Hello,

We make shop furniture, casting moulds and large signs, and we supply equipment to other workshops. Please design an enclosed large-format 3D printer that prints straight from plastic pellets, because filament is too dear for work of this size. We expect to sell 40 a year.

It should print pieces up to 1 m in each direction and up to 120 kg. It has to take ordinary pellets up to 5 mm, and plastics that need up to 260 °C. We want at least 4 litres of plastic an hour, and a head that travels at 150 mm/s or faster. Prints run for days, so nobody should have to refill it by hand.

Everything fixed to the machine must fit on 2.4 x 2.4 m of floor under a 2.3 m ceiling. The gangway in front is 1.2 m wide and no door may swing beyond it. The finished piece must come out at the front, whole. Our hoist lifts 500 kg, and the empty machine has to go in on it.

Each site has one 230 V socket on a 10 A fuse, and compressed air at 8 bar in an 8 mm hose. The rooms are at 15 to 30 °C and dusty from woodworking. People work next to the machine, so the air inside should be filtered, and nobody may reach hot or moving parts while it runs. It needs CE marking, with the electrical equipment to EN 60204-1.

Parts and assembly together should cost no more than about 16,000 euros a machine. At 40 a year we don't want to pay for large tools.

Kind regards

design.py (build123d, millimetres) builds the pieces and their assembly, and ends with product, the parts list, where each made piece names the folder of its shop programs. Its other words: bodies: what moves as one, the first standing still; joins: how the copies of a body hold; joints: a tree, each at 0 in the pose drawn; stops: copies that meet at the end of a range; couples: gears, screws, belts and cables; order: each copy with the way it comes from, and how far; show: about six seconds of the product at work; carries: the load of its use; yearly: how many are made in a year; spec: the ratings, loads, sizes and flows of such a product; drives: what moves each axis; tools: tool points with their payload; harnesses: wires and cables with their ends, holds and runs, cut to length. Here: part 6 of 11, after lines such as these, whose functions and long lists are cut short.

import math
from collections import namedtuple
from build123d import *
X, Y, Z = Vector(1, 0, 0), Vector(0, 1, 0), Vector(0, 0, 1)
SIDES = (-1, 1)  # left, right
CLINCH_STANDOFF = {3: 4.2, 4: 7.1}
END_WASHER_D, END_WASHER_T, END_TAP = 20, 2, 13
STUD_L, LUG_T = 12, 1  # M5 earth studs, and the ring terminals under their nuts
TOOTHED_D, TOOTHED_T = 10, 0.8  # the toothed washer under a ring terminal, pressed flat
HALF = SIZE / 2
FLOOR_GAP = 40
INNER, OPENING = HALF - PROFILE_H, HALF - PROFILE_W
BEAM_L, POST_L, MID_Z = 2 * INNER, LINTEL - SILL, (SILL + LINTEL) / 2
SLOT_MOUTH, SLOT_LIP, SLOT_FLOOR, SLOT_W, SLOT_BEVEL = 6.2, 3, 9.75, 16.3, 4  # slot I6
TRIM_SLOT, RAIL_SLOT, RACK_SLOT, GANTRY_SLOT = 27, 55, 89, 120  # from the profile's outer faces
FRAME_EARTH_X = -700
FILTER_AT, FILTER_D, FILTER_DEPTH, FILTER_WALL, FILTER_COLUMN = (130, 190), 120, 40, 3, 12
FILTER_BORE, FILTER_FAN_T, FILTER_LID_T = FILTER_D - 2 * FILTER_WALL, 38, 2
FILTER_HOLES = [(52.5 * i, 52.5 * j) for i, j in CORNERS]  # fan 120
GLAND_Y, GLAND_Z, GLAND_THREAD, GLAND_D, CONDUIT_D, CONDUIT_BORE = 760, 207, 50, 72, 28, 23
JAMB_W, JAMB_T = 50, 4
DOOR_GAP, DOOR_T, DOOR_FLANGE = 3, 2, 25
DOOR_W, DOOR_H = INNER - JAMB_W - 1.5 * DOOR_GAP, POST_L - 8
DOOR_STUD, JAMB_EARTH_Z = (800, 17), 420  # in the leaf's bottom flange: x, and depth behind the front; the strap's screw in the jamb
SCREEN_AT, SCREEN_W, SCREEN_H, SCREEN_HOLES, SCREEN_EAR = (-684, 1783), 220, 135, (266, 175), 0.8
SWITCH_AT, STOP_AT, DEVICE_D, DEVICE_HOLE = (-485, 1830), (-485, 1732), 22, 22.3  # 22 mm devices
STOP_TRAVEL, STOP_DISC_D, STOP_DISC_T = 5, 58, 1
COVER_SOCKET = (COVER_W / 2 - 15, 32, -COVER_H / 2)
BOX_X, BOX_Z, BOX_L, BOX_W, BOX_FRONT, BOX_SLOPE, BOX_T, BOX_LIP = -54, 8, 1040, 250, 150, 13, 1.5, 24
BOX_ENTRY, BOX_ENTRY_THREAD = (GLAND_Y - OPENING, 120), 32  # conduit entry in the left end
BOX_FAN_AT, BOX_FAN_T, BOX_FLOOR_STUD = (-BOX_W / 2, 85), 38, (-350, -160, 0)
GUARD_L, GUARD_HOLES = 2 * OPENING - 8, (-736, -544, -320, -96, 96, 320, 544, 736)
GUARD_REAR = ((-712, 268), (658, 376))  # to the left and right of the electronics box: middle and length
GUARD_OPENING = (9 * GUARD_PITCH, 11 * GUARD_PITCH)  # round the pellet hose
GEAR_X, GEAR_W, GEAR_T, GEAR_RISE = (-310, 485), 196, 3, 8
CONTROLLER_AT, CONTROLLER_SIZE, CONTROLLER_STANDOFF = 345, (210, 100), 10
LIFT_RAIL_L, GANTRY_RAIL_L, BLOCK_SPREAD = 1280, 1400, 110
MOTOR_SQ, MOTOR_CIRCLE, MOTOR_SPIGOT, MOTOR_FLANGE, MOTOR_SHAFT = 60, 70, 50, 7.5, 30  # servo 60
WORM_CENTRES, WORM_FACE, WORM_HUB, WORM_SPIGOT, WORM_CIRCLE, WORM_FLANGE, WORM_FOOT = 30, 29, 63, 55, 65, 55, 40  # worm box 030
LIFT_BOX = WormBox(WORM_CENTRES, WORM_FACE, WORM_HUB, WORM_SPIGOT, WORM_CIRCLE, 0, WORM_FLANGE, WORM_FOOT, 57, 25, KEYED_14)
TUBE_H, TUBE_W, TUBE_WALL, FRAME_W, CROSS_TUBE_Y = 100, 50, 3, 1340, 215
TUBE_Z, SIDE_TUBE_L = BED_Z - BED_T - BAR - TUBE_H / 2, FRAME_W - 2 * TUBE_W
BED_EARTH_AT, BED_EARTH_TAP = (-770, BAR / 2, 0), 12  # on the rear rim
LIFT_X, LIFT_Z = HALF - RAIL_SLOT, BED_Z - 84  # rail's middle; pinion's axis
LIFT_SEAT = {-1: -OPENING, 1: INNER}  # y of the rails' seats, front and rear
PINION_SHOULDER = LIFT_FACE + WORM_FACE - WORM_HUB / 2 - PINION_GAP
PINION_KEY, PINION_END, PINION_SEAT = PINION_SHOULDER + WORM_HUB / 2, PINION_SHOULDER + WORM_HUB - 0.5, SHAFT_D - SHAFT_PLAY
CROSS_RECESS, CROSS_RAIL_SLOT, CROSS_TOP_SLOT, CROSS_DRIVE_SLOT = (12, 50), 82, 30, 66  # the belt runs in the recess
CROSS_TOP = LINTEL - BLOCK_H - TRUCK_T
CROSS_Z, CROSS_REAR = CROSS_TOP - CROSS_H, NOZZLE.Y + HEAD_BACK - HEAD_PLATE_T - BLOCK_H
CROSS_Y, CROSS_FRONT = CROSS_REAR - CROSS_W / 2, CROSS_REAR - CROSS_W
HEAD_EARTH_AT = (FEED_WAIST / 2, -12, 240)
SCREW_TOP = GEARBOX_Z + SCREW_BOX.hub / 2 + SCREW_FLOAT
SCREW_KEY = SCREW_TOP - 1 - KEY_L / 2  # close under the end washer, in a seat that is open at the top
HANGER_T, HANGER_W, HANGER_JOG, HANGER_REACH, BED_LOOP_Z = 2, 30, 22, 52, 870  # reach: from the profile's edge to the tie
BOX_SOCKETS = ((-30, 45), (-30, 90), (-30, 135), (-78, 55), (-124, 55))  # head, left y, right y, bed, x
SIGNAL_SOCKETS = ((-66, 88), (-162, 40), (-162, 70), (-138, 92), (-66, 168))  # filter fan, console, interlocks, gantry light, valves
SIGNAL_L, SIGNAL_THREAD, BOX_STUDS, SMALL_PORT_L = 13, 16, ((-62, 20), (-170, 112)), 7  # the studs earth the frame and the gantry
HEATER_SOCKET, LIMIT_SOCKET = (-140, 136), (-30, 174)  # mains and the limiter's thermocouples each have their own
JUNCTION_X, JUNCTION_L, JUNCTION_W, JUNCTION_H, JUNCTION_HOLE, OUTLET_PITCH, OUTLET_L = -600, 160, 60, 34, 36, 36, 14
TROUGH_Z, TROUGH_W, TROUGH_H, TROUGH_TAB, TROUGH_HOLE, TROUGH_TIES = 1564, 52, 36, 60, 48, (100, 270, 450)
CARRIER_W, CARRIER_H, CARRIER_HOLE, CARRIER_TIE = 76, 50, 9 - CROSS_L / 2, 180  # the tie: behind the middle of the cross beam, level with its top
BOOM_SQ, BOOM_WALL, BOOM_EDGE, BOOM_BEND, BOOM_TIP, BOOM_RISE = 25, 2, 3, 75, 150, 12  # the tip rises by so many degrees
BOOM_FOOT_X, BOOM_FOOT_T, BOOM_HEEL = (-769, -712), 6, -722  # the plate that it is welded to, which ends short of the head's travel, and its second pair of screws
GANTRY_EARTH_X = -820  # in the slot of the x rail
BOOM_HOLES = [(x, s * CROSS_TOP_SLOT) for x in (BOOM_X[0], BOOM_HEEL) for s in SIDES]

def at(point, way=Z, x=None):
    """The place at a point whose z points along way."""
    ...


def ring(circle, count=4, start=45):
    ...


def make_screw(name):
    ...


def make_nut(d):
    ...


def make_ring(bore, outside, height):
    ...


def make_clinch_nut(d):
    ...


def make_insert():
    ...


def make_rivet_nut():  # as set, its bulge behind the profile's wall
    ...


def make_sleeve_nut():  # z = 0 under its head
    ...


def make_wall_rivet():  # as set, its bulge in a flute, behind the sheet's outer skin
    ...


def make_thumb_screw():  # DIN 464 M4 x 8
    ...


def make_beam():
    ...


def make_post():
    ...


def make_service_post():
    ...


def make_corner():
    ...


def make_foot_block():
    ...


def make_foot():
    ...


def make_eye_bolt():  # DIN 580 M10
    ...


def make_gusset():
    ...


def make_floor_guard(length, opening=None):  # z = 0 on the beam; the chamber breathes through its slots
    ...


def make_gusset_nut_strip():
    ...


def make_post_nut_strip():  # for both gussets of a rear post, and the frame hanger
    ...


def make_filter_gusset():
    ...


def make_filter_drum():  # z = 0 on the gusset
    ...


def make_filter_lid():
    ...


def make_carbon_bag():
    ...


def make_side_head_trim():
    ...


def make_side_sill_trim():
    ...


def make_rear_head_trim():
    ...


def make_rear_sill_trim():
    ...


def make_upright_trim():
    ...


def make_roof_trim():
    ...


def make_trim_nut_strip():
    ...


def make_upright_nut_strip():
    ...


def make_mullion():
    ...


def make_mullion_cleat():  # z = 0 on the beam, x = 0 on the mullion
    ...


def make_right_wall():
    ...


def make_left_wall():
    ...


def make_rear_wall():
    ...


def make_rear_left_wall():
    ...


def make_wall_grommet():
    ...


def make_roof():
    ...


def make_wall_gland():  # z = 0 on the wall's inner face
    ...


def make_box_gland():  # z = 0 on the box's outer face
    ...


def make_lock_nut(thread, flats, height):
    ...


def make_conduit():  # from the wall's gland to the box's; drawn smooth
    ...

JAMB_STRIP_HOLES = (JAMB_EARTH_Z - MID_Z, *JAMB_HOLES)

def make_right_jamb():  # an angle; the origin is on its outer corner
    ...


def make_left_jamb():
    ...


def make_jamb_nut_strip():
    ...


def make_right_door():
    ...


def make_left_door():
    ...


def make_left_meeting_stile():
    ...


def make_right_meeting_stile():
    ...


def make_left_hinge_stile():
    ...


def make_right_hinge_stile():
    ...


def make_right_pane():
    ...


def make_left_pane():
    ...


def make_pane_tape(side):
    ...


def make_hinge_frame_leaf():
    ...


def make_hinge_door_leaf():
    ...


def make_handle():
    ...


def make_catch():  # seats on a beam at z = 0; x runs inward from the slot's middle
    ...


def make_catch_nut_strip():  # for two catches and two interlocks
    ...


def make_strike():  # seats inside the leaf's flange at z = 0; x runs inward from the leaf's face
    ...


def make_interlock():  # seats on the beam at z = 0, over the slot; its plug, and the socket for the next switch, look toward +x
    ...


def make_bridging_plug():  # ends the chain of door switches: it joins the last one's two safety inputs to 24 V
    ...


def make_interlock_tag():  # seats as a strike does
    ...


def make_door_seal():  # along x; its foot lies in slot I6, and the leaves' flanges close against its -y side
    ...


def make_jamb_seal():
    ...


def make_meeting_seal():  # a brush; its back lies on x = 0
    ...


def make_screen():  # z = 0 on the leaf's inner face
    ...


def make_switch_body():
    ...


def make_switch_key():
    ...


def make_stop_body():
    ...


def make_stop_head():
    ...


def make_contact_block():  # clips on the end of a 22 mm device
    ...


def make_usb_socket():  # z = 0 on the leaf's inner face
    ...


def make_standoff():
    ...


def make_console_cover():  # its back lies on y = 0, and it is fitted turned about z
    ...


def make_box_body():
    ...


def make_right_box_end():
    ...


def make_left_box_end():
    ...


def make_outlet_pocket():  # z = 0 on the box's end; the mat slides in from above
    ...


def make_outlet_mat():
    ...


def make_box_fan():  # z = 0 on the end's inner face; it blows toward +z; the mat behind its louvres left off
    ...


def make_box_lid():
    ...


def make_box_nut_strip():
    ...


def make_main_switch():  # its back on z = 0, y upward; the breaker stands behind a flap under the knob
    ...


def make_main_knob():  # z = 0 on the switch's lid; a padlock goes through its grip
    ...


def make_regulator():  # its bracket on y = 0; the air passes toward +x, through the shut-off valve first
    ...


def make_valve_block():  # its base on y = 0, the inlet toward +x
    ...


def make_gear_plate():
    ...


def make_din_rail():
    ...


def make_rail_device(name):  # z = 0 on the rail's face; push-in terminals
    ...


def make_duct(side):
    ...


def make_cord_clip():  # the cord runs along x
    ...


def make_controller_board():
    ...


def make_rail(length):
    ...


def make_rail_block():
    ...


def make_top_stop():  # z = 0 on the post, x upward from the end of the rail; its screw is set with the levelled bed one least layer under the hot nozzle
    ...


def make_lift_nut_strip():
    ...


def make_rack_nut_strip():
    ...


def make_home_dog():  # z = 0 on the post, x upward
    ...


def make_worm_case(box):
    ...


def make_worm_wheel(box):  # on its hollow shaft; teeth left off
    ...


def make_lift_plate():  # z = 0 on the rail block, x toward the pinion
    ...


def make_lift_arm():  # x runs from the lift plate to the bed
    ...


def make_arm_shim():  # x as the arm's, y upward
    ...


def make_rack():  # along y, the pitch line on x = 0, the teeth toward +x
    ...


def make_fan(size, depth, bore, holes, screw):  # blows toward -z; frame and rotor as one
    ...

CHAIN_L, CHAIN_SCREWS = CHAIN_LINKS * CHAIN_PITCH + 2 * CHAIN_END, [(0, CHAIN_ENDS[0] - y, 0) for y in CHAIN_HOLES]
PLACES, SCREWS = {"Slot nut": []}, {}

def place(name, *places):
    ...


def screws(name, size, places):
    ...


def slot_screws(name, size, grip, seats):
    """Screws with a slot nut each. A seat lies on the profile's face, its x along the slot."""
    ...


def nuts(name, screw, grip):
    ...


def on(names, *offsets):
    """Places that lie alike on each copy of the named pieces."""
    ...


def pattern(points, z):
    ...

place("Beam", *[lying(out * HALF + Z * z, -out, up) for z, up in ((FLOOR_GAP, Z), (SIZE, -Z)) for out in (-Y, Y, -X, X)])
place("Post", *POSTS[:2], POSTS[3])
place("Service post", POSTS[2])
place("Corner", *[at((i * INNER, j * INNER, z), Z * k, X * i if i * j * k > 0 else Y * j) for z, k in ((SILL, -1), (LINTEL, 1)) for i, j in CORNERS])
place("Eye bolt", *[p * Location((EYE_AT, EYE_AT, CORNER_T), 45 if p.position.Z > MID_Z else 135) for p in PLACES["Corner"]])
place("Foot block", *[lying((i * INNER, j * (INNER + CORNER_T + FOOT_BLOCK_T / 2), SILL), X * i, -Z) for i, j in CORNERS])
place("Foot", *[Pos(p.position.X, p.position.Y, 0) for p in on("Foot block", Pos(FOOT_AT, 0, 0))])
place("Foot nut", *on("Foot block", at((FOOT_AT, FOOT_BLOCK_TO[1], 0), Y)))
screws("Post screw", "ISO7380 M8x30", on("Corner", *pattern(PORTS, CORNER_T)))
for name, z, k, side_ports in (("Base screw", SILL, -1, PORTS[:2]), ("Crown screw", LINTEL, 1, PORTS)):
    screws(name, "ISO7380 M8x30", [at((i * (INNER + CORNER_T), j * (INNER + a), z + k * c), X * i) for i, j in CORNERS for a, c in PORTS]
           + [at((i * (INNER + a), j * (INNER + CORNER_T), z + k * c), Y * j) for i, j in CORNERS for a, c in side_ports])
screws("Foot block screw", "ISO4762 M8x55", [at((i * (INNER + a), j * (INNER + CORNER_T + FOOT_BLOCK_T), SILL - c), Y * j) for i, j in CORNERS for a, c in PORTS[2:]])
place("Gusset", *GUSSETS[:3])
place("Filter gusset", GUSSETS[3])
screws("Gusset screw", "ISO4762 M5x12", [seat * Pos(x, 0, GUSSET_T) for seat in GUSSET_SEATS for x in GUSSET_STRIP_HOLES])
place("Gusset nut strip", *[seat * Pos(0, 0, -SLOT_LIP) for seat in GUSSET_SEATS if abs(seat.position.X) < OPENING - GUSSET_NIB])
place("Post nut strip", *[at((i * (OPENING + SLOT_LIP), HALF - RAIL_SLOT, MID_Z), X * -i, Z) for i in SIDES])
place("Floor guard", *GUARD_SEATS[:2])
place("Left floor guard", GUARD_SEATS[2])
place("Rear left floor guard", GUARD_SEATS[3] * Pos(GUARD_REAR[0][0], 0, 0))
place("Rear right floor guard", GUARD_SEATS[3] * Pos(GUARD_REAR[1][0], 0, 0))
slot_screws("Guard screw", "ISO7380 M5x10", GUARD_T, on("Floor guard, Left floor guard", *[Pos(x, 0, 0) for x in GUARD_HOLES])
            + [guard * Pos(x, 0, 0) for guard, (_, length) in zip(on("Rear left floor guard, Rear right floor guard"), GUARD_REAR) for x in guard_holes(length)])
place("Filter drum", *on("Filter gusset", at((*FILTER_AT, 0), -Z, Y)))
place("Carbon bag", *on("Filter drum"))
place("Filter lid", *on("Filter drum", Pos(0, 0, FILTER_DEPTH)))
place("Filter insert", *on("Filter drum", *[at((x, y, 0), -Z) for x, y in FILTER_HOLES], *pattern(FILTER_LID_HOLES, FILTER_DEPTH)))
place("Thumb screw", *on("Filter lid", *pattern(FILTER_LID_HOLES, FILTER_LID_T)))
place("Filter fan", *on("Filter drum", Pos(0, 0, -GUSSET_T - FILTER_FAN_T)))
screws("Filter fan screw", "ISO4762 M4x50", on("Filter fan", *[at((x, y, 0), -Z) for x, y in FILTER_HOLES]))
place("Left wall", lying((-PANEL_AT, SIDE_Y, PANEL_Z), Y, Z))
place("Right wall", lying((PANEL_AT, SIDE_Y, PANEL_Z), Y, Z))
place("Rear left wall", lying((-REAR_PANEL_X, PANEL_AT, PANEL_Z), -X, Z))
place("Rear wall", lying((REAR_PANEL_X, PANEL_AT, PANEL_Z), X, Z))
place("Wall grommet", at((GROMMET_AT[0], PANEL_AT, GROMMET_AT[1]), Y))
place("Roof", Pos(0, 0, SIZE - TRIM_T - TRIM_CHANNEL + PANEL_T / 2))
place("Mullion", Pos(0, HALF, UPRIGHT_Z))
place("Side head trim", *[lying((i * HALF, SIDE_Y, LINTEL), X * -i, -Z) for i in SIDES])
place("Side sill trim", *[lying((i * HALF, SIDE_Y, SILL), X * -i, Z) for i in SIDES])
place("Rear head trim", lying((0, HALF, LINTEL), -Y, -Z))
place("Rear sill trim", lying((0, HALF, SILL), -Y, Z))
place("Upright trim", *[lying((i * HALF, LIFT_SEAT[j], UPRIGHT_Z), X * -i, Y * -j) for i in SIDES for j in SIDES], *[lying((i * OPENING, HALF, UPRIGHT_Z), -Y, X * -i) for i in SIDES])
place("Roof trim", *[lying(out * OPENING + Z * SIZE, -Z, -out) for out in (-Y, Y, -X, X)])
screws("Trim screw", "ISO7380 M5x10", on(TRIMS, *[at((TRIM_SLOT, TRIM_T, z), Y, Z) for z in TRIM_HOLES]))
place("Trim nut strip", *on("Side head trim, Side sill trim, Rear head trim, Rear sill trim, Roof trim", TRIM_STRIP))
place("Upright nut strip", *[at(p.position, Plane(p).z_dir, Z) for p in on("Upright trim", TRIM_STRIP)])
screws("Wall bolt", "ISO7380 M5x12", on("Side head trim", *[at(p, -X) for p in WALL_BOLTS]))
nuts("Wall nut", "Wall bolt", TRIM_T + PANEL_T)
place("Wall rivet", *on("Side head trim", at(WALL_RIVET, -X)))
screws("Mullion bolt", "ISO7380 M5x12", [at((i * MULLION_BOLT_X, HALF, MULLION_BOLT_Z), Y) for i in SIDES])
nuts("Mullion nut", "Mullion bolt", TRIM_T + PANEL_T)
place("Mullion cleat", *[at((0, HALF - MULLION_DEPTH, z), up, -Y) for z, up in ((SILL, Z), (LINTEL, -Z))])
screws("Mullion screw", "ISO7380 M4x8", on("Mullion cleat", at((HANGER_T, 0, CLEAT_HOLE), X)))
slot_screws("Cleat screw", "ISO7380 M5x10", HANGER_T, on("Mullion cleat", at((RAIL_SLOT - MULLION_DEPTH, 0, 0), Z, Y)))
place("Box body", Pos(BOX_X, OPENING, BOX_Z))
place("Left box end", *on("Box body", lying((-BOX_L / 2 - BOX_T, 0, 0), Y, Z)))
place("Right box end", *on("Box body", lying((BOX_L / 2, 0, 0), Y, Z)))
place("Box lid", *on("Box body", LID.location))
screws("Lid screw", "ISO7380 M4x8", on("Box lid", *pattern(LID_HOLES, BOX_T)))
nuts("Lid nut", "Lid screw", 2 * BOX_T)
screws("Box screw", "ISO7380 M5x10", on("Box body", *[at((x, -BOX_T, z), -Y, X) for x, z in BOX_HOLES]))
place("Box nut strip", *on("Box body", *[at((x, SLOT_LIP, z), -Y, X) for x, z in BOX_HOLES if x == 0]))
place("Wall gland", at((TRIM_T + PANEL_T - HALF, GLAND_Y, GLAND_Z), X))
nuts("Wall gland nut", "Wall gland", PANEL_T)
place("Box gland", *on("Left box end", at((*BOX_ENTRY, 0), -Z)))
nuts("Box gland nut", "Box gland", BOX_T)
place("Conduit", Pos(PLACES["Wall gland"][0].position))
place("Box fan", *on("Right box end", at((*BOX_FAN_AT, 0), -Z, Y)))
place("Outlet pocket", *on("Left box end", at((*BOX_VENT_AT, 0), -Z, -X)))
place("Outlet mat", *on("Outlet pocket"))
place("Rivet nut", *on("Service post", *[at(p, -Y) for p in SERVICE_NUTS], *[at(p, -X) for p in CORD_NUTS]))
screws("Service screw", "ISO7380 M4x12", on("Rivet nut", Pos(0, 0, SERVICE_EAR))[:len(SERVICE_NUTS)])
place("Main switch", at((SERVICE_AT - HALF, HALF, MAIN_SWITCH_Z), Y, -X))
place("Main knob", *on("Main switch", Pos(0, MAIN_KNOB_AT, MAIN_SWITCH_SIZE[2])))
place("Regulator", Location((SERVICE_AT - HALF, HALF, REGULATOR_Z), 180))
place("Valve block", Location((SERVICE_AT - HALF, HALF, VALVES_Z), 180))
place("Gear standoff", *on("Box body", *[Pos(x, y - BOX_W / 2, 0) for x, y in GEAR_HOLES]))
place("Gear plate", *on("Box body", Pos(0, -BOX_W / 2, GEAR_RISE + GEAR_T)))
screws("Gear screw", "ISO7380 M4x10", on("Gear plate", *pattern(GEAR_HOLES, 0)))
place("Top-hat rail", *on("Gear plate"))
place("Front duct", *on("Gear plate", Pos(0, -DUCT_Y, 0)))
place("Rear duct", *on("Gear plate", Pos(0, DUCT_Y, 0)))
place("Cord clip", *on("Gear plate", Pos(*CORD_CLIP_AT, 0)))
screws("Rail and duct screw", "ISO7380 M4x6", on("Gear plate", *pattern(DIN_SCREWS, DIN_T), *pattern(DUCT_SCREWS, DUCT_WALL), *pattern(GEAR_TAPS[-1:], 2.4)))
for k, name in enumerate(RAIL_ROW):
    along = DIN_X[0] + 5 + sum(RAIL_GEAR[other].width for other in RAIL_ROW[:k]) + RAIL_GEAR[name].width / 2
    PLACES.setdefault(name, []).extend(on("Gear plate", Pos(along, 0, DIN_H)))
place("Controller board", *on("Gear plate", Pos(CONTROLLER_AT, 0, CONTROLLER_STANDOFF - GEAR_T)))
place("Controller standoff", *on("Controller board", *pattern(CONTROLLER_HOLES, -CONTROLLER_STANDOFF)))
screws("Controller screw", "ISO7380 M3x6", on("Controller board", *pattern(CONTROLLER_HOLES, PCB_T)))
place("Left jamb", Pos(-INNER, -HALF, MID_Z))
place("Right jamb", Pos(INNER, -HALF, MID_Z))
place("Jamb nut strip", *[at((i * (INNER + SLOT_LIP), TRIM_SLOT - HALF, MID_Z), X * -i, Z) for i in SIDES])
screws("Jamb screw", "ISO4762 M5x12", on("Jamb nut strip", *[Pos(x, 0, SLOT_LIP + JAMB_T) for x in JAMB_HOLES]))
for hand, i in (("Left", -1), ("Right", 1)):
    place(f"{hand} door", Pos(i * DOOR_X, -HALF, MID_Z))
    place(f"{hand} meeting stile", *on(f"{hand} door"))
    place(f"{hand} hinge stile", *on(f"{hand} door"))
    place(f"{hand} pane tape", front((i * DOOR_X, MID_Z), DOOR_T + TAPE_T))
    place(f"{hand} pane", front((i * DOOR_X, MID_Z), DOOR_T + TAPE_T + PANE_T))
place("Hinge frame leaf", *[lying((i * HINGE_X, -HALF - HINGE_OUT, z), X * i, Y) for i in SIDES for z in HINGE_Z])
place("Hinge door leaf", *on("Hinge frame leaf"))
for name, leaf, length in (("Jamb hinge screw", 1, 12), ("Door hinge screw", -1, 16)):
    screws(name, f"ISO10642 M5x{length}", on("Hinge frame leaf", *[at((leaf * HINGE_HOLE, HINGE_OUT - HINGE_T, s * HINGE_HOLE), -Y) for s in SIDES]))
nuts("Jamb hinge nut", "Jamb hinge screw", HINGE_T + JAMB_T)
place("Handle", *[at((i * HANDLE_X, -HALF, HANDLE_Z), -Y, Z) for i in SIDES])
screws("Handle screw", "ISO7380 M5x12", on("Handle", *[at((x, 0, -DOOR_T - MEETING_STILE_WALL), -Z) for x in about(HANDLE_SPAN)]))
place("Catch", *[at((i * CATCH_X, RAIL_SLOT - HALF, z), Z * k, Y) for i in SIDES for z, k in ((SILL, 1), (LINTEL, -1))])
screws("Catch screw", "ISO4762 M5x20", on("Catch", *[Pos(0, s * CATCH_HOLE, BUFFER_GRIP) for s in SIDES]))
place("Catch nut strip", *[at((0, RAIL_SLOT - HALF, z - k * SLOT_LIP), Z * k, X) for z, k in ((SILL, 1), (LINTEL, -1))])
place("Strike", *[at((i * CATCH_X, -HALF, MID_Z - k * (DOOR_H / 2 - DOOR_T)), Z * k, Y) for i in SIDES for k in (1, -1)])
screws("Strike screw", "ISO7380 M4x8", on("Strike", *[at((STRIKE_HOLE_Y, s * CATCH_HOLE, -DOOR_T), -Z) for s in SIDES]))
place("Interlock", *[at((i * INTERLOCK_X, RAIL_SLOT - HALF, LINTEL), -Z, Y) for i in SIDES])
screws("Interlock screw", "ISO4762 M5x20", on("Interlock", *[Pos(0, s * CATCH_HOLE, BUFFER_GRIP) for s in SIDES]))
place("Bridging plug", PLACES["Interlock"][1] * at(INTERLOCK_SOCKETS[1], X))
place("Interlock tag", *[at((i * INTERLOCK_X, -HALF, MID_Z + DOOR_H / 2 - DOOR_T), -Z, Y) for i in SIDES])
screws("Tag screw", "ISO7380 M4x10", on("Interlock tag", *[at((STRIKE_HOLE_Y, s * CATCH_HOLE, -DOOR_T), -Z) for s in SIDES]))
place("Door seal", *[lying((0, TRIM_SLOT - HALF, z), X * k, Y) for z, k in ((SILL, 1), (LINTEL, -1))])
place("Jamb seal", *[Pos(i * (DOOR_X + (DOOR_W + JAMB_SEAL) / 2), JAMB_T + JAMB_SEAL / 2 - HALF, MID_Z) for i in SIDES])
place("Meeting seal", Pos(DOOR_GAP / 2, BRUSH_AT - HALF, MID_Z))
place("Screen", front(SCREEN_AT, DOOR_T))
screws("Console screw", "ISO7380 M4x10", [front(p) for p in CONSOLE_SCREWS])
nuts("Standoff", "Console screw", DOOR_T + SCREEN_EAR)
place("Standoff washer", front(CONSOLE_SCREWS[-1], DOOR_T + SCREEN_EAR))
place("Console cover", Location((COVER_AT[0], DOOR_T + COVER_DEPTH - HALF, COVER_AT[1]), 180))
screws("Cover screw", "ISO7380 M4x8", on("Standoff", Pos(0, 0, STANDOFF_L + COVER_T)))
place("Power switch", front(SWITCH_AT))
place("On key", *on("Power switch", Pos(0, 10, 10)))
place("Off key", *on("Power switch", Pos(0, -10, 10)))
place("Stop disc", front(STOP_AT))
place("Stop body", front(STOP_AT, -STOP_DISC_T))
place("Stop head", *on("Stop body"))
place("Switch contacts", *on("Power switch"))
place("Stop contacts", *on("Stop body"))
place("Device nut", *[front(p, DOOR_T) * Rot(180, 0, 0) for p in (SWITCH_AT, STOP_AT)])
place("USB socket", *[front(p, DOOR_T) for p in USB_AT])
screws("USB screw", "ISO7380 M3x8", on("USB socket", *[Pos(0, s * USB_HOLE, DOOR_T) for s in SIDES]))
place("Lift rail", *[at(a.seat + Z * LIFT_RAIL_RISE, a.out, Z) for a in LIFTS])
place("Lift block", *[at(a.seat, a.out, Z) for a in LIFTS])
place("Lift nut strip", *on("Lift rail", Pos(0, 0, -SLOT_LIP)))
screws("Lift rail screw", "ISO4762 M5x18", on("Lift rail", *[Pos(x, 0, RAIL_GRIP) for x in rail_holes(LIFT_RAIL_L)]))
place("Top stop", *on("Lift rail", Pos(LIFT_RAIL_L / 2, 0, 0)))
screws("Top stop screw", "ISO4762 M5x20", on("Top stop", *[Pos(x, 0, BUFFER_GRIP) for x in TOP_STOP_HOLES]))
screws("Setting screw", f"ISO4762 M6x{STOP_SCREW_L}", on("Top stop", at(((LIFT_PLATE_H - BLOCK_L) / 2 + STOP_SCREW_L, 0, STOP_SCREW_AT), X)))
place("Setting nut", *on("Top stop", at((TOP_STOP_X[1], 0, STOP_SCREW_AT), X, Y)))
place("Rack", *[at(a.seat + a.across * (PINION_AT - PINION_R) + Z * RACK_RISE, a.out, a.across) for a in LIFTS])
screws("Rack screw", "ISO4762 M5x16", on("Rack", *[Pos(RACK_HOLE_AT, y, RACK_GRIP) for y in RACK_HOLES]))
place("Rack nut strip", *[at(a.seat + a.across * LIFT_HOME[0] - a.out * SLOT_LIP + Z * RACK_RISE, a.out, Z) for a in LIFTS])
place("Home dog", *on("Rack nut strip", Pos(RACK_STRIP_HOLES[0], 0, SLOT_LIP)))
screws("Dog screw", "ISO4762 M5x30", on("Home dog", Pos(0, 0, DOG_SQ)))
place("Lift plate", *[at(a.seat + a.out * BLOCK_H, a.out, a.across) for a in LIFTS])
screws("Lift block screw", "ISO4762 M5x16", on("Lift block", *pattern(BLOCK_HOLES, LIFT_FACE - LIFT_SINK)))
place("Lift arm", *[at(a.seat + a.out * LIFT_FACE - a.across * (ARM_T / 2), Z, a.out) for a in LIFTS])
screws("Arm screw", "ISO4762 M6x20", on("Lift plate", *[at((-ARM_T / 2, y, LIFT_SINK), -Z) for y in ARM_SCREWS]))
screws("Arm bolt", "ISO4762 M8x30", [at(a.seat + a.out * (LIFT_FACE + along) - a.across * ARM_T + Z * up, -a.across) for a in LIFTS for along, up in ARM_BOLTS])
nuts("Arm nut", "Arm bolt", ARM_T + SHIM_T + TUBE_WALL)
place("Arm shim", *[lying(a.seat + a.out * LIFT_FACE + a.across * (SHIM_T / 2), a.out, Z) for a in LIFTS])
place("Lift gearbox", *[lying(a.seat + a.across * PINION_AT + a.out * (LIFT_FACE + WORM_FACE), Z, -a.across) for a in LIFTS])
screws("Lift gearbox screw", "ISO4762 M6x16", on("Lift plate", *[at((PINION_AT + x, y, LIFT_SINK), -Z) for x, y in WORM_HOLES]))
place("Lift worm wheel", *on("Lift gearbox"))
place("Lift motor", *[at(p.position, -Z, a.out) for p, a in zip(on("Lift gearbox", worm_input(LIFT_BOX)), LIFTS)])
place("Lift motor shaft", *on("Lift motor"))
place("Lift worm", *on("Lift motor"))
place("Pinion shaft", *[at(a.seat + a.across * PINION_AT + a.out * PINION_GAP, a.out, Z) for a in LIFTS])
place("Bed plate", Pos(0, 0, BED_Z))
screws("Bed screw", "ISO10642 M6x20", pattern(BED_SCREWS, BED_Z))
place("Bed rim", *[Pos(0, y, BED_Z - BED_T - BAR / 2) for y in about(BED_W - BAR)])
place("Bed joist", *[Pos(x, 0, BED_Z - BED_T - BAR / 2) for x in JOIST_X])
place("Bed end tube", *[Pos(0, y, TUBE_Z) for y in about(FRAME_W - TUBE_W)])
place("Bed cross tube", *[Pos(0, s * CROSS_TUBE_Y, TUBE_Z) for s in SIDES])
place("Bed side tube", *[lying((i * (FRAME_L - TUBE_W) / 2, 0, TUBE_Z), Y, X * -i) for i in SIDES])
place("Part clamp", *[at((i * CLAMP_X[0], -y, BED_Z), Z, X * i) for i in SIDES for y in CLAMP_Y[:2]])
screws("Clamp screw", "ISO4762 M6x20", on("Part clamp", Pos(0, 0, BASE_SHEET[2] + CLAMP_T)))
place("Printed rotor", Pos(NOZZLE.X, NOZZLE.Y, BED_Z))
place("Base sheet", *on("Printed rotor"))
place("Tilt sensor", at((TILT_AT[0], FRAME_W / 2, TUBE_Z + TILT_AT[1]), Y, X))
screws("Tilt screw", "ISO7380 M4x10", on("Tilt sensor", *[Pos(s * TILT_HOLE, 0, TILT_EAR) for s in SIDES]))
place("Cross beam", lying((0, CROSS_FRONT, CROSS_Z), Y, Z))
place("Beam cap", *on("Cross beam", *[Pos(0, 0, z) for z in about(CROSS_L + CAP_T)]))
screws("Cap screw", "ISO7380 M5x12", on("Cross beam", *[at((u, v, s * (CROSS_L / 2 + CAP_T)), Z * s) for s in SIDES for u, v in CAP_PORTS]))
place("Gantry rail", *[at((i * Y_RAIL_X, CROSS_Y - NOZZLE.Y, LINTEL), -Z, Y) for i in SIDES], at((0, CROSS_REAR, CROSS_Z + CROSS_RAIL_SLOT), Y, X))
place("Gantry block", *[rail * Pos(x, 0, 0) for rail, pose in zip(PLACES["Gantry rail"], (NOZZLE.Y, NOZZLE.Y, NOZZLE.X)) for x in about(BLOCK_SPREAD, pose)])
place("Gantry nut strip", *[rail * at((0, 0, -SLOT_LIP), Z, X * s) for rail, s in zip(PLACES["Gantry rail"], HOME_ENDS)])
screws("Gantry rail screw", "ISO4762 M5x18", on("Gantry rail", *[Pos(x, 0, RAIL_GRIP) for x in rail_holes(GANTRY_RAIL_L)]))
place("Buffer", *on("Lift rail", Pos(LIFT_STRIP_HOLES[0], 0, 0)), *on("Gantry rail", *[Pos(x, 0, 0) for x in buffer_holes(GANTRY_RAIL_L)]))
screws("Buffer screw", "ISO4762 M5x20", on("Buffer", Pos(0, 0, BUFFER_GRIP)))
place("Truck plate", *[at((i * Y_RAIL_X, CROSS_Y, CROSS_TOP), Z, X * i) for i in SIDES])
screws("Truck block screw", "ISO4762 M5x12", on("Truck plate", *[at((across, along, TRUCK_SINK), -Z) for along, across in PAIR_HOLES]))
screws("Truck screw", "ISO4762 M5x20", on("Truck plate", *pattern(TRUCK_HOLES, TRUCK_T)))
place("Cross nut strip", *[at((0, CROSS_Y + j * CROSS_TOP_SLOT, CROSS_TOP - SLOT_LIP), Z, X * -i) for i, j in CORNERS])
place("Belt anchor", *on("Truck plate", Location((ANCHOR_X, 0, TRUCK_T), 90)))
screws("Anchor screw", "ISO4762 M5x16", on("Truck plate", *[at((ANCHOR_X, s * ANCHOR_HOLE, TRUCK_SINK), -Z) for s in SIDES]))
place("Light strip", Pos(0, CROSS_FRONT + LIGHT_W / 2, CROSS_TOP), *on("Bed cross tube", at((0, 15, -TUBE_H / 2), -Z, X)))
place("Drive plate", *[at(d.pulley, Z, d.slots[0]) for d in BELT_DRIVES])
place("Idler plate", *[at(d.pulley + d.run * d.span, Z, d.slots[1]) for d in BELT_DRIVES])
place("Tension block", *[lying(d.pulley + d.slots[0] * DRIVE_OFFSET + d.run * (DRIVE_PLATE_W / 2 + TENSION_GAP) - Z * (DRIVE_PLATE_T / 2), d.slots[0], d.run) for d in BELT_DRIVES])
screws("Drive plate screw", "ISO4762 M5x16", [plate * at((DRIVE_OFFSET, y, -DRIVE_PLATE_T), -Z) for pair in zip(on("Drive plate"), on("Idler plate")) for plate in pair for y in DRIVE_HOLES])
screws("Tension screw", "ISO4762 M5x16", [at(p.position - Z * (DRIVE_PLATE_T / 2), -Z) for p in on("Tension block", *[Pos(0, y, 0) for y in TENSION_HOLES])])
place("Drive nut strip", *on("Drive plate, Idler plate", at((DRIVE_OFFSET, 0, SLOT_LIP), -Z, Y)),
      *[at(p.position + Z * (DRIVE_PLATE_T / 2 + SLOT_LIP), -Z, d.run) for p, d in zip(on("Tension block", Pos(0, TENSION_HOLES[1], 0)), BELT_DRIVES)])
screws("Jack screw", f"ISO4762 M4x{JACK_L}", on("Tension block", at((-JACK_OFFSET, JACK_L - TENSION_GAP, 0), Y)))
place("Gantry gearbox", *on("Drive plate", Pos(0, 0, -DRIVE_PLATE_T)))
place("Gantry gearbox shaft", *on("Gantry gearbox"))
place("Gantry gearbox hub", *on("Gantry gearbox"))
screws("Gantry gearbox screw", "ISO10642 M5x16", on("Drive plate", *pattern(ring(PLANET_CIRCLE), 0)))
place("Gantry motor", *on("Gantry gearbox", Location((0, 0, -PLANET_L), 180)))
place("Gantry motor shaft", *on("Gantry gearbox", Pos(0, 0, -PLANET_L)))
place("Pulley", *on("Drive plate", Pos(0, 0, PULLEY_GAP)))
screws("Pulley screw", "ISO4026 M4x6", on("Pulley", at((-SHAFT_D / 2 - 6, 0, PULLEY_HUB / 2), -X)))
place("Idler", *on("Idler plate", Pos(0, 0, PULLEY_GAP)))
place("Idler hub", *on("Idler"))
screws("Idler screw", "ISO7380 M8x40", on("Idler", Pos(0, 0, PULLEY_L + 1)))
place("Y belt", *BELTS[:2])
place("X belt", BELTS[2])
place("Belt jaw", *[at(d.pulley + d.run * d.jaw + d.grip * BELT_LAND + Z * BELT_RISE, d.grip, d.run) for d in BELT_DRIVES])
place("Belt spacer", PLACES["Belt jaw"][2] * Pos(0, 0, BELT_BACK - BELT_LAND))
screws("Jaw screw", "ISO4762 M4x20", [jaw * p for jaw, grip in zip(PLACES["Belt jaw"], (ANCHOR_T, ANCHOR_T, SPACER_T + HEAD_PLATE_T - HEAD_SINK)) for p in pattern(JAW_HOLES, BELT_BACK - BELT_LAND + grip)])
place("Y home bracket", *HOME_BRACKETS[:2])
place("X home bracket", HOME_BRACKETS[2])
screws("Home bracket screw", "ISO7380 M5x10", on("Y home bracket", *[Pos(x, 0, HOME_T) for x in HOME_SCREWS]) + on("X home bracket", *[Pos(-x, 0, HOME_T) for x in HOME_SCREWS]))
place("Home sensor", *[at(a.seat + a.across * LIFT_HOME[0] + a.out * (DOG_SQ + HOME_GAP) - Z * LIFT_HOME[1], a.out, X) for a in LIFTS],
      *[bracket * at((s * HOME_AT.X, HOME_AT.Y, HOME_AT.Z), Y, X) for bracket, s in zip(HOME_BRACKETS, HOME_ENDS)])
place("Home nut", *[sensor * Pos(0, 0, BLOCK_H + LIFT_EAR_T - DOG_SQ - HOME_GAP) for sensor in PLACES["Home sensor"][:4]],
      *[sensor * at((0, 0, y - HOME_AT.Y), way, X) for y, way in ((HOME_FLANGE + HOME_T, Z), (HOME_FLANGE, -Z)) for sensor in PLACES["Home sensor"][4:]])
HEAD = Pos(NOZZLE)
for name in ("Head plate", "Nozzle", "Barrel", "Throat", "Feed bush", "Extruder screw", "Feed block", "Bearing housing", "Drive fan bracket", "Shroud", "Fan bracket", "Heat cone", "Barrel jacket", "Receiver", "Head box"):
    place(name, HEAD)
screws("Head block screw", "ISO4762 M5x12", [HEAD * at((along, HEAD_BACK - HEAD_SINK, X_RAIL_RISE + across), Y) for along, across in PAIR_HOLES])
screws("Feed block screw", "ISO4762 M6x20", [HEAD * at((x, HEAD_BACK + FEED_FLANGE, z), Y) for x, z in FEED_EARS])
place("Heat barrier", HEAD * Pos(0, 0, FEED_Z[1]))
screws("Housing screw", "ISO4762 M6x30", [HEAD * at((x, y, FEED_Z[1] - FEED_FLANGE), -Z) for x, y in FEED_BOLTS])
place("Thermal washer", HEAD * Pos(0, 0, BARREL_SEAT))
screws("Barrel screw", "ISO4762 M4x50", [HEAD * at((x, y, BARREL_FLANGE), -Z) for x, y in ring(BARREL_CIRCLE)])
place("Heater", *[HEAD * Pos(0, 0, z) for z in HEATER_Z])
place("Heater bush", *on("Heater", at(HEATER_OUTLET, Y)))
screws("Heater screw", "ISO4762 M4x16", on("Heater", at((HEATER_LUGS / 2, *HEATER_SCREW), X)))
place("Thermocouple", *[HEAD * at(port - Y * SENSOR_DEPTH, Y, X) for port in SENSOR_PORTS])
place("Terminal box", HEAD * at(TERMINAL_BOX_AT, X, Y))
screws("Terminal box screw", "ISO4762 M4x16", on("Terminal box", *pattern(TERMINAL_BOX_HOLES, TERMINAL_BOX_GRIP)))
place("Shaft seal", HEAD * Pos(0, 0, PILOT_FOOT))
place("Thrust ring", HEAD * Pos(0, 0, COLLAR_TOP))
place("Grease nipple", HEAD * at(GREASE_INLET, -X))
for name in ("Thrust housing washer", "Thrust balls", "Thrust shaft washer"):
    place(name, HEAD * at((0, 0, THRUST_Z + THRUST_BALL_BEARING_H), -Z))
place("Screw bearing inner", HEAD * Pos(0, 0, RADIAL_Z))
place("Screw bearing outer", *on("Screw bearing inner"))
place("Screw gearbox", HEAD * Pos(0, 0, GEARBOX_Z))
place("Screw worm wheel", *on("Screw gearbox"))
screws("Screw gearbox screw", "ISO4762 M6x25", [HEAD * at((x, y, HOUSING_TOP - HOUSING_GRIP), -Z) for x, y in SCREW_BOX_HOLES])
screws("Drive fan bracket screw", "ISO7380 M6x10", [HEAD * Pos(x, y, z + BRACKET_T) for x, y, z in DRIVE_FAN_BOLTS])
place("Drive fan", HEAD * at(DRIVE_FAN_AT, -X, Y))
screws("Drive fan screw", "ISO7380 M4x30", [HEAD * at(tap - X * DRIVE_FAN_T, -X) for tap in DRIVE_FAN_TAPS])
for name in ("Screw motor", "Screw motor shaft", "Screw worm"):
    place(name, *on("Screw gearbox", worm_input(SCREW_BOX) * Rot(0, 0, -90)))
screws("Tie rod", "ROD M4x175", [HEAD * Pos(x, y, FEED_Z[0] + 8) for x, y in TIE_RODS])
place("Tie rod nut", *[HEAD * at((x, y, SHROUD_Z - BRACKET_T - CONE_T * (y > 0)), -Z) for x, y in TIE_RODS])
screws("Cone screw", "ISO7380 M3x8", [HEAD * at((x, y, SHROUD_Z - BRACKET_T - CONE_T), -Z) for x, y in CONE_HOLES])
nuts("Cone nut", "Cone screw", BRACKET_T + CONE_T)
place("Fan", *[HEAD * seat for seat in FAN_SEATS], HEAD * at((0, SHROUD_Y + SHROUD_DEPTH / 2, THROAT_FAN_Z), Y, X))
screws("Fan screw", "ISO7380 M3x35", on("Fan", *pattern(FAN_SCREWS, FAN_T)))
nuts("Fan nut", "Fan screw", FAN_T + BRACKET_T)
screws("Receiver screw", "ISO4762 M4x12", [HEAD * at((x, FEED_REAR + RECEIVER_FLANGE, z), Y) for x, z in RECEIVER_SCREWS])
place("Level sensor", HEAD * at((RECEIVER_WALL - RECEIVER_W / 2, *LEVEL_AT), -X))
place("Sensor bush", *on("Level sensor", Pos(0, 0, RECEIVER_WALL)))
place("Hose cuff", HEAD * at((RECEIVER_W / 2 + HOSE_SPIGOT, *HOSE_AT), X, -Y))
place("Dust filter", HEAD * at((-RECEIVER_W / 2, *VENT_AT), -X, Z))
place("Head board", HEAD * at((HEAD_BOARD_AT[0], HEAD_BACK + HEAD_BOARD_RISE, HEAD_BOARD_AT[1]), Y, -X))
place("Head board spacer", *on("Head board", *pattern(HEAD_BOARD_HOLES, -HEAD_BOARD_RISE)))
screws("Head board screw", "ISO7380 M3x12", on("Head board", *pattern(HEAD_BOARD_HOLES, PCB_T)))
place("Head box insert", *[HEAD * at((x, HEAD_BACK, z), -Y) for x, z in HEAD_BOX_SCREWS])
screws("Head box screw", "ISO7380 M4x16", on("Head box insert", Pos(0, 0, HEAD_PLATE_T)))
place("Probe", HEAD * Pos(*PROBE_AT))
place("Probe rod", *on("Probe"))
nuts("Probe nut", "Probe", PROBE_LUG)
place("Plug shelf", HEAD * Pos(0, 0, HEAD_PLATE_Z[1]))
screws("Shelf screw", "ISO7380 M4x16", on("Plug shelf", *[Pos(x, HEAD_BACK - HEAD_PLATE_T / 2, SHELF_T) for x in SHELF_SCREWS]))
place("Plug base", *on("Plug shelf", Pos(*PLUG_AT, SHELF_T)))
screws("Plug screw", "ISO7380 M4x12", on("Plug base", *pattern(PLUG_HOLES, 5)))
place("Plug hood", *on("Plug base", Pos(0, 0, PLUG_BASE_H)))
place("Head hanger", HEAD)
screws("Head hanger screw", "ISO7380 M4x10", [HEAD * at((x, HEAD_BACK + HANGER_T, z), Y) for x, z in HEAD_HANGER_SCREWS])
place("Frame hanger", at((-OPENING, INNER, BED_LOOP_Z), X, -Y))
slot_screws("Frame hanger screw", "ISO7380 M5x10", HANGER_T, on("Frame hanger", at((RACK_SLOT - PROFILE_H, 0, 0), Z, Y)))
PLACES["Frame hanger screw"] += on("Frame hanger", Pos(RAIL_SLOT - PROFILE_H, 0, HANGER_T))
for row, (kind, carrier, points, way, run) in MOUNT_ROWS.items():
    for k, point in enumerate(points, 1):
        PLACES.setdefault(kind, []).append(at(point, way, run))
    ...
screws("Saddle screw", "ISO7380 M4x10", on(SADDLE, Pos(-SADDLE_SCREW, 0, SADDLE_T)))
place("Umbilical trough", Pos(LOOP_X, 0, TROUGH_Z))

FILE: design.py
slot_screws("Trough screw", "ISO7380 M5x10", HANGER_T, [at((-LIFT_X, LIFT_SEAT[j], TROUGH_Z + TROUGH_HOLE), Y * -j, Z) for j in SIDES])
place("Drag chain", *on("Umbilical trough"))
screws("Chain screw", "ISO7380 M5x6", on("Drag chain", *[at((x, y, -HANGER_T), -Z) for x, y, _ in CHAIN_SCREWS]))
place("Umbilical carrier", Pos(0, CROSS_Y, CROSS_TOP))
screws("Carrier screw", "ISO7380 M5x10", on("Umbilical carrier", *[Pos(CARRIER_HOLE, s * CROSS_TOP_SLOT, HANGER_T) for s in SIDES]))
place("Boom foot", *on("Umbilical carrier"))
place("Umbilical boom", *on("Boom foot", Pos(0, 0, BOOM_FOOT_T)))

screws("Boom screw", "ISO4762 M5x16", on("Umbilical boom", *pattern(BOOM_HOLES[:2], BOOM_WALL)))
screws("Boom foot screw", "ISO4762 M5x14", on("Boom foot", *pattern(BOOM_HOLES[2:], BOOM_FOOT_T)))
place("Box socket", *on("Left box end", *[at((y, z, 0), -Z) for y, z in BOX_SOCKETS]))
place("Heater socket", *on("Left box end", at((*HEATER_SOCKET, 0), -Z)))
nuts("Box socket nut", "Box socket, Heater socket", BOX_T)
place("Junction box", at((JUNCTION_X, FRAME_W / 2, TUBE_Z), Y, X))
screws("Junction screw", "ISO7380 M4x10", on("Junction box", *[Pos(0, s * JUNCTION_HOLE, 4) for s in SIDES]))
place("Signal socket", *on("Left box end", *[at((y, z, 0), -Z) for y, z in SIGNAL_SOCKETS]), *on("Console cover", at(COVER_SOCKET, -Z, Y)))
place("Limiter socket", *on("Left box end", at((*LIMIT_SOCKET, 0), -Z)))
nuts("Signal socket nut", "Signal socket, Limiter socket", BOX_T)

# Earthing. Studs: two on the box's end, the two leaves, the box's floor. Screws, each with a toothed washer that cuts through the coat: the frame, the gantry, the bed, the head; and the two jambs.
# The frame's profiles meet the corners with bare ends, on bare seats.
STUDS = [*[(stud, BOX_T) for stud in on("Left box end", *[at((y, z, BOX_T), -Z) for y, z in BOX_STUDS])],
         *[(Pos(i * DOOR_STUD[0], DOOR_STUD[1] - HALF, MID_Z - DOOR_H / 2), DOOR_T) for i in SIDES],
         (on("Box body", Pos(*BOX_FLOOR_STUD))[0], BOX_T)]
place("Earth stud", *[stud for stud, _ in STUDS])
place("Earth nut", *[stud * Pos(0, 0, sheet + LUG_T) for stud, sheet in STUDS])
LUG_GRIP = TOOTHED_T + LUG_T
slot_screws("Earth screw", "ISO7380 M5x10", LUG_GRIP, [at((FRAME_EARTH_X, OPENING, FLOOR_GAP + TRIM_SLOT), -Y, X), at((GANTRY_EARTH_X, CROSS_REAR, CROSS_Z + CROSS_RAIL_SLOT), Y, X)])
PLACES["Earth screw"] += [seat * Pos(0, 0, LUG_GRIP) for seat in (PLACES["Bed rim"][1] * at(BED_EARTH_AT, Y), HEAD * at(HEAD_EARTH_AT, X))]
screws("Jamb earth screw", "ISO4762 M5x14", on("Jamb nut strip", Pos(JAMB_STRIP_HOLES[0], 0, SLOT_LIP + JAMB_T + LUG_GRIP)))
place("Toothed washer", *on("Earth screw, Jamb earth screw", Pos(0, 0, -LUG_GRIP)))

# Common to the drives: the four lifts, the extruder, then the gantry.
screws("Motor screw", "ISO4762 M5x16", on("Lift motor, Screw motor, Gantry motor", *[at((x, y, -MOTOR_FLANGE), -Z) for x, y in ring(MOTOR_CIRCLE)]))
place("Key", *on("Pinion shaft", Pos(0, 0, PINION_KEY)))
place("Screw key", HEAD * Pos(0, 0, SCREW_KEY))
place("End washer", *on("Pinion shaft", Pos(0, 0, PINION_SHOULDER + WORM_HUB)))
place("Screw end washer", HEAD * Pos(0, 0, SCREW_TOP))
screws("End screw", "ISO7380 M5x12", on("End washer, Screw end washer", Pos(0, 0, END_WASHER_T)))


def placed(name, piece):
    return [p * piece for p in PLACES[name]]


def screwed(name):
    return placed(name, make_screw(SCREWS[name]))


if __name__ == "__main__":
    assembly = Compound(children=[
        *placed("Beam", make_beam()),  # Beam
        *placed("Post", make_post()),  # Post
        *placed("Service post", make_service_post()),  # Service post
        *placed("Corner", make_corner()),  # Corner
        *placed("Eye bolt", make_eye_bolt()),  # Eye bolt
        *placed("Foot block", make_foot_block()),  # Foot block
        *placed("Foot", make_foot()),  # Foot
        *placed("Foot nut", make_nut(12)),  # Foot nut
        *screwed("Post screw"),  # Post screw
        *screwed("Base screw"),  # Base screw
        *screwed("Crown screw"),  # Crown screw
        *screwed("Foot block screw"),  # Foot block screw
        *placed("Gusset", make_gusset()),  # Gusset
        *screwed("Gusset screw"),  # Gusset screw
        *placed("Gusset nut strip", make_gusset_nut_strip()),  # Gusset nut strip
        *placed("Post nut strip", make_post_nut_strip()),  # Post nut strip
        *placed("Floor guard", make_floor_guard(GUARD_L)),  # Floor guard
        *placed("Left floor guard", make_floor_guard(GUARD_L, GUARD_OPENING)),  # Left floor guard
        *placed("Rear left floor guard", make_floor_guard(GUARD_REAR[0][1])),  # Rear left floor guard
        *placed("Rear right floor guard", make_floor_guard(GUARD_REAR[1][1])),  # Rear right floor guard
        *screwed("Guard screw"),  # Guard screw
        *placed("Filter gusset", make_filter_gusset()),  # Filter gusset
        *placed("Filter drum", make_filter_drum()),  # Filter drum
        *placed("Carbon bag", make_carbon_bag()),  # Carbon bag
        *placed("Filter lid", make_filter_lid()),  # Filter lid
        *placed("Filter insert", make_insert()),  # Filter insert
        *placed("Thumb screw", make_thumb_screw()),  # Thumb screw
        *placed("Filter fan", make_fan(FILTER_D, FILTER_FAN_T, FILTER_BORE, FILTER_HOLES, 4)),  # Filter fan
        *screwed("Filter fan screw"),  # Filter fan screw
        *placed("Left wall", make_left_wall()),  # Left wall
        *placed("Right wall", make_right_wall()),  # Right wall
        *placed("Rear wall", make_rear_wall()),  # Rear wall
        *placed("Rear left wall", make_rear_left_wall()),  # Rear left wall
        *placed("Wall grommet", make_wall_grommet()),  # Wall grommet
        *placed("Roof", make_roof()),  # Roof
        *placed("Mullion", make_mullion()),  # Mullion
        *placed("Side head trim", make_side_head_trim()),  # Side head trim
        *placed("Side sill trim", make_side_sill_trim()),  # Side sill trim
        *placed("Rear head trim", make_rear_head_trim()),  # Rear head trim
        *placed("Rear sill trim", make_rear_sill_trim()),  # Rear sill trim
        *placed("Upright trim", make_upright_trim()),  # Upright trim
        *placed("Roof trim", make_roof_trim()),  # Roof trim
        *screwed("Trim screw"),  # Trim screw
        *placed("Trim nut strip", make_trim_nut_strip()),  # Trim nut strip
        *placed("Upright nut strip", make_upright_nut_strip()),  # Upright nut strip
        *screwed("Wall bolt"),  # Wall bolt
        *placed("Wall rivet", make_wall_rivet()),  # Wall rivet
        *placed("Wall nut", make_sleeve_nut()),  # Wall nut
        *screwed("Mullion bolt"),  # Mullion bolt
        *placed("Mullion nut", make_sleeve_nut()),  # Mullion nut
        *placed("Mullion cleat", make_mullion_cleat()),  # Mullion cleat
        *screwed("Mullion screw"),  # Mullion screw
        *screwed("Cleat screw"),  # Cleat screw
        *placed("Box body", make_box_body()),  # Box body
        *placed("Left box end", make_left_box_end()),  # Left box end
        *placed("Right box end", make_right_box_end()),  # Right box end
        *placed("Box lid", make_box_lid()),  # Box lid
        *screwed("Lid screw"),  # Lid screw
        *placed("Lid nut", make_clinch_nut(4)),  # Lid nut
        *screwed("Box screw"),  # Box screw
        *placed("Box nut strip", make_box_nut_strip()),  # Box nut strip
        *placed("Wall gland", make_wall_gland()),  # Wall gland
        *placed("Wall gland nut", make_lock_nut(GLAND_THREAD, 60, 6)),  # Wall gland nut
        *placed("Box gland", make_box_gland()),  # Box gland
        *placed("Box gland nut", make_lock_nut(BOX_ENTRY_THREAD, 41, 6)),  # Box gland nut
        *placed("Conduit", make_conduit()),  # Conduit
        *placed("Box fan", make_box_fan()),  # Box fan
        *placed("Outlet pocket", make_outlet_pocket()),  # Outlet pocket
        *placed("Outlet mat", make_outlet_mat()),  # Outlet mat
        *placed("Valve block", make_valve_block()),  # Valve block
        *placed("Rivet nut", make_rivet_nut()),  # Rivet nut
        *screwed("Service screw"),  # Service screw
        *placed("Main switch", make_main_switch()),  # Main switch
        *placed("Main knob", make_main_knob()),  # Main knob
        *placed("Regulator", make_regulator()),  # Regulator
        *placed("Gear standoff", make_ring(4, CLINCH_STANDOFF[4], GEAR_RISE)),  # Gear standoff
        *placed("Gear plate", make_gear_plate()),  # Gear plate
        *screwed("Gear screw"),  # Gear screw
        *placed("Top-hat rail", make_din_rail()),  # Top-hat rail
        *placed("Front duct", make_duct(-1)),  # Front duct
        *placed("Rear duct", make_duct(1)),  # Rear duct
        *placed("Cord clip", make_cord_clip()),  # Cord clip
        *screwed("Rail and duct screw"),  # Rail and duct screw
        *placed("End clip", make_rail_device("End clip")),  # End clip
        *placed("Earth block", make_rail_device("Earth block")),  # Earth block
        *placed("Mains filter", make_rail_device("Mains filter")),  # Mains filter
        *placed("Heater breaker", make_rail_device("Heater breaker")),  # Heater breaker
        *placed("Control supply", make_rail_device("Control supply")),  # Control supply
        *placed("Contactor", make_rail_device("Contactor")),  # Contactor
        *placed("Servo supply", make_rail_device("Servo supply")),  # Servo supply
        *placed("Limiter", make_rail_device("Limiter")),  # Limiter
        *placed("Heater relay", make_rail_device("Heater relay")),  # Heater relay
        *placed("Safety relay", make_rail_device("Safety relay")),  # Safety relay
        *placed("Controller board", make_controller_board()),  # Controller board
        *placed("Controller standoff", make_ring(3, CLINCH_STANDOFF[3], CONTROLLER_STANDOFF)),  # Controller standoff
        *screwed("Controller screw"),  # Controller screw
        *placed("Left jamb", make_left_jamb()),  # Left jamb
        *placed("Right jamb", make_right_jamb()),  # Right jamb
        *screwed("Jamb screw"),  # Jamb screw
        *placed("Jamb nut strip", make_jamb_nut_strip()),  # Jamb nut strip
        *placed("Left door", make_left_door()),  # Left door
        *placed("Left meeting stile", make_left_meeting_stile()),  # Left meeting stile
        *placed("Left hinge stile", make_left_hinge_stile()),  # Left hinge stile
        *placed("Left pane tape", make_pane_tape(-1)),  # Left pane tape
        *placed("Left pane", make_left_pane()),  # Left pane
        *placed("Right door", make_right_door()),  # Right door
        *placed("Right meeting stile", make_right_meeting_stile()),  # Right meeting stile
        *placed("Right hinge stile", make_right_hinge_stile()),  # Right hinge stile
        *placed("Right pane tape", make_pane_tape(1)),  # Right pane tape
        *placed("Right pane", make_right_pane()),  # Right pane
        *placed("Hinge frame leaf", make_hinge_frame_leaf()),  # Hinge frame leaf
        *placed("Hinge door leaf", make_hinge_door_leaf()),  # Hinge door leaf
        *screwed("Jamb hinge screw"),  # Jamb hinge screw
        *placed("Jamb hinge nut", make_clinch_nut(5)),  # Jamb hinge nut
        *screwed("Door hinge screw"),  # Door hinge screw
        *placed("Handle", make_handle()),  # Handle
        *screwed("Handle screw"),  # Handle screw
        *placed("Catch", make_catch()),  # Catch
        *screwed("Catch screw"),  # Catch screw
        *placed("Catch nut strip", make_catch_nut_strip()),  # Catch nut strip
        *placed("Strike", make_strike()),  # Strike
        *screwed("Strike screw"),  # Strike screw
        *placed("Interlock", make_interlock()),  # Interlock
        *screwed("Interlock screw"),  # Interlock screw
        *placed("Bridging plug", make_bridging_plug()),  # Bridging plug
        *placed("Interlock tag", make_interlock_tag()),  # Interlock tag
        *screwed("Tag screw"),  # Tag screw
        *placed("Door seal", make_door_seal()),  # Door seal
        *placed("Jamb seal", make_jamb_seal()),  # Jamb seal
        *placed("Meeting seal", make_meeting_seal()),  # Meeting seal
        *placed("Screen", make_screen()),  # Screen
        *screwed("Console screw"),  # Console screw
        *placed("Standoff", make_standoff()),  # Standoff
        *placed("Standoff washer", make_ring(4.3, 9, SCREEN_EAR)),  # Standoff washer
        *placed("Console cover", make_console_cover()),  # Console cover
        *screwed("Cover screw"),  # Cover screw
        *placed("Power switch", make_switch_body()),  # Power switch
        *placed("On key", make_switch_key()),  # On key
        *placed("Off key", make_switch_key()),  # Off key
        *placed("Stop disc", make_ring(DEVICE_HOLE, STOP_DISC_D, STOP_DISC_T)),  # Stop disc
        *placed("Stop body", make_stop_body()),  # Stop body
        *placed("Stop head", make_stop_head()),  # Stop head
        *placed("Switch contacts", make_contact_block()),  # Switch contacts
        *placed("Stop contacts", make_contact_block()),  # Stop contacts
        *placed("Device nut", make_lock_nut(DEVICE_D, 27, 6)),  # Device nut
        *placed("USB socket", make_usb_socket()),  # USB socket
        *screwed("USB screw"),  # USB screw
        *placed("Lift rail", make_rail(LIFT_RAIL_L)),  # Lift rail
        *placed("Lift block", make_rail_block()),  # Lift block
        *placed("Lift nut strip", make_lift_nut_strip()),  # Lift nut strip
        *screwed("Lift rail screw"),  # Lift rail screw
        *placed("Top stop", make_top_stop()),  # Top stop
        *screwed("Top stop screw"),  # Top stop screw
        *screwed("Setting screw"),  # Setting screw
        *placed("Setting nut", make_nut(6)),  # Setting nut
        *placed("Rack", make_rack()),  # Rack
        *screwed("Rack screw"),  # Rack screw
        *placed("Rack nut strip", make_rack_nut_strip()),  # Rack nut strip
        *placed("Home dog", make_home_dog()),  # Home dog
        *screwed("Dog screw"),  # Dog screw
        *placed("Lift plate", make_lift_plate()),  # Lift plate
        *screwed("Lift block screw"),  # Lift block screw
        *placed("Lift arm", make_lift_arm()),  # Lift arm
        *screwed("Arm screw"),  # Arm screw
        *screwed("Arm bolt"),  # Arm bolt
        *placed("Arm nut", make_nut(8)),  # Arm nut
        *placed("Arm shim", make_arm_shim()),  # Arm shim
        *placed("Lift gearbox", make_worm_case(LIFT_BOX)),  # Lift gearbox
        *screwed("Lift gearbox screw"),  # Lift gearbox screw
        *placed("Lift worm wheel", make_worm_wheel(LIFT_BOX)),  # Lift worm wheel
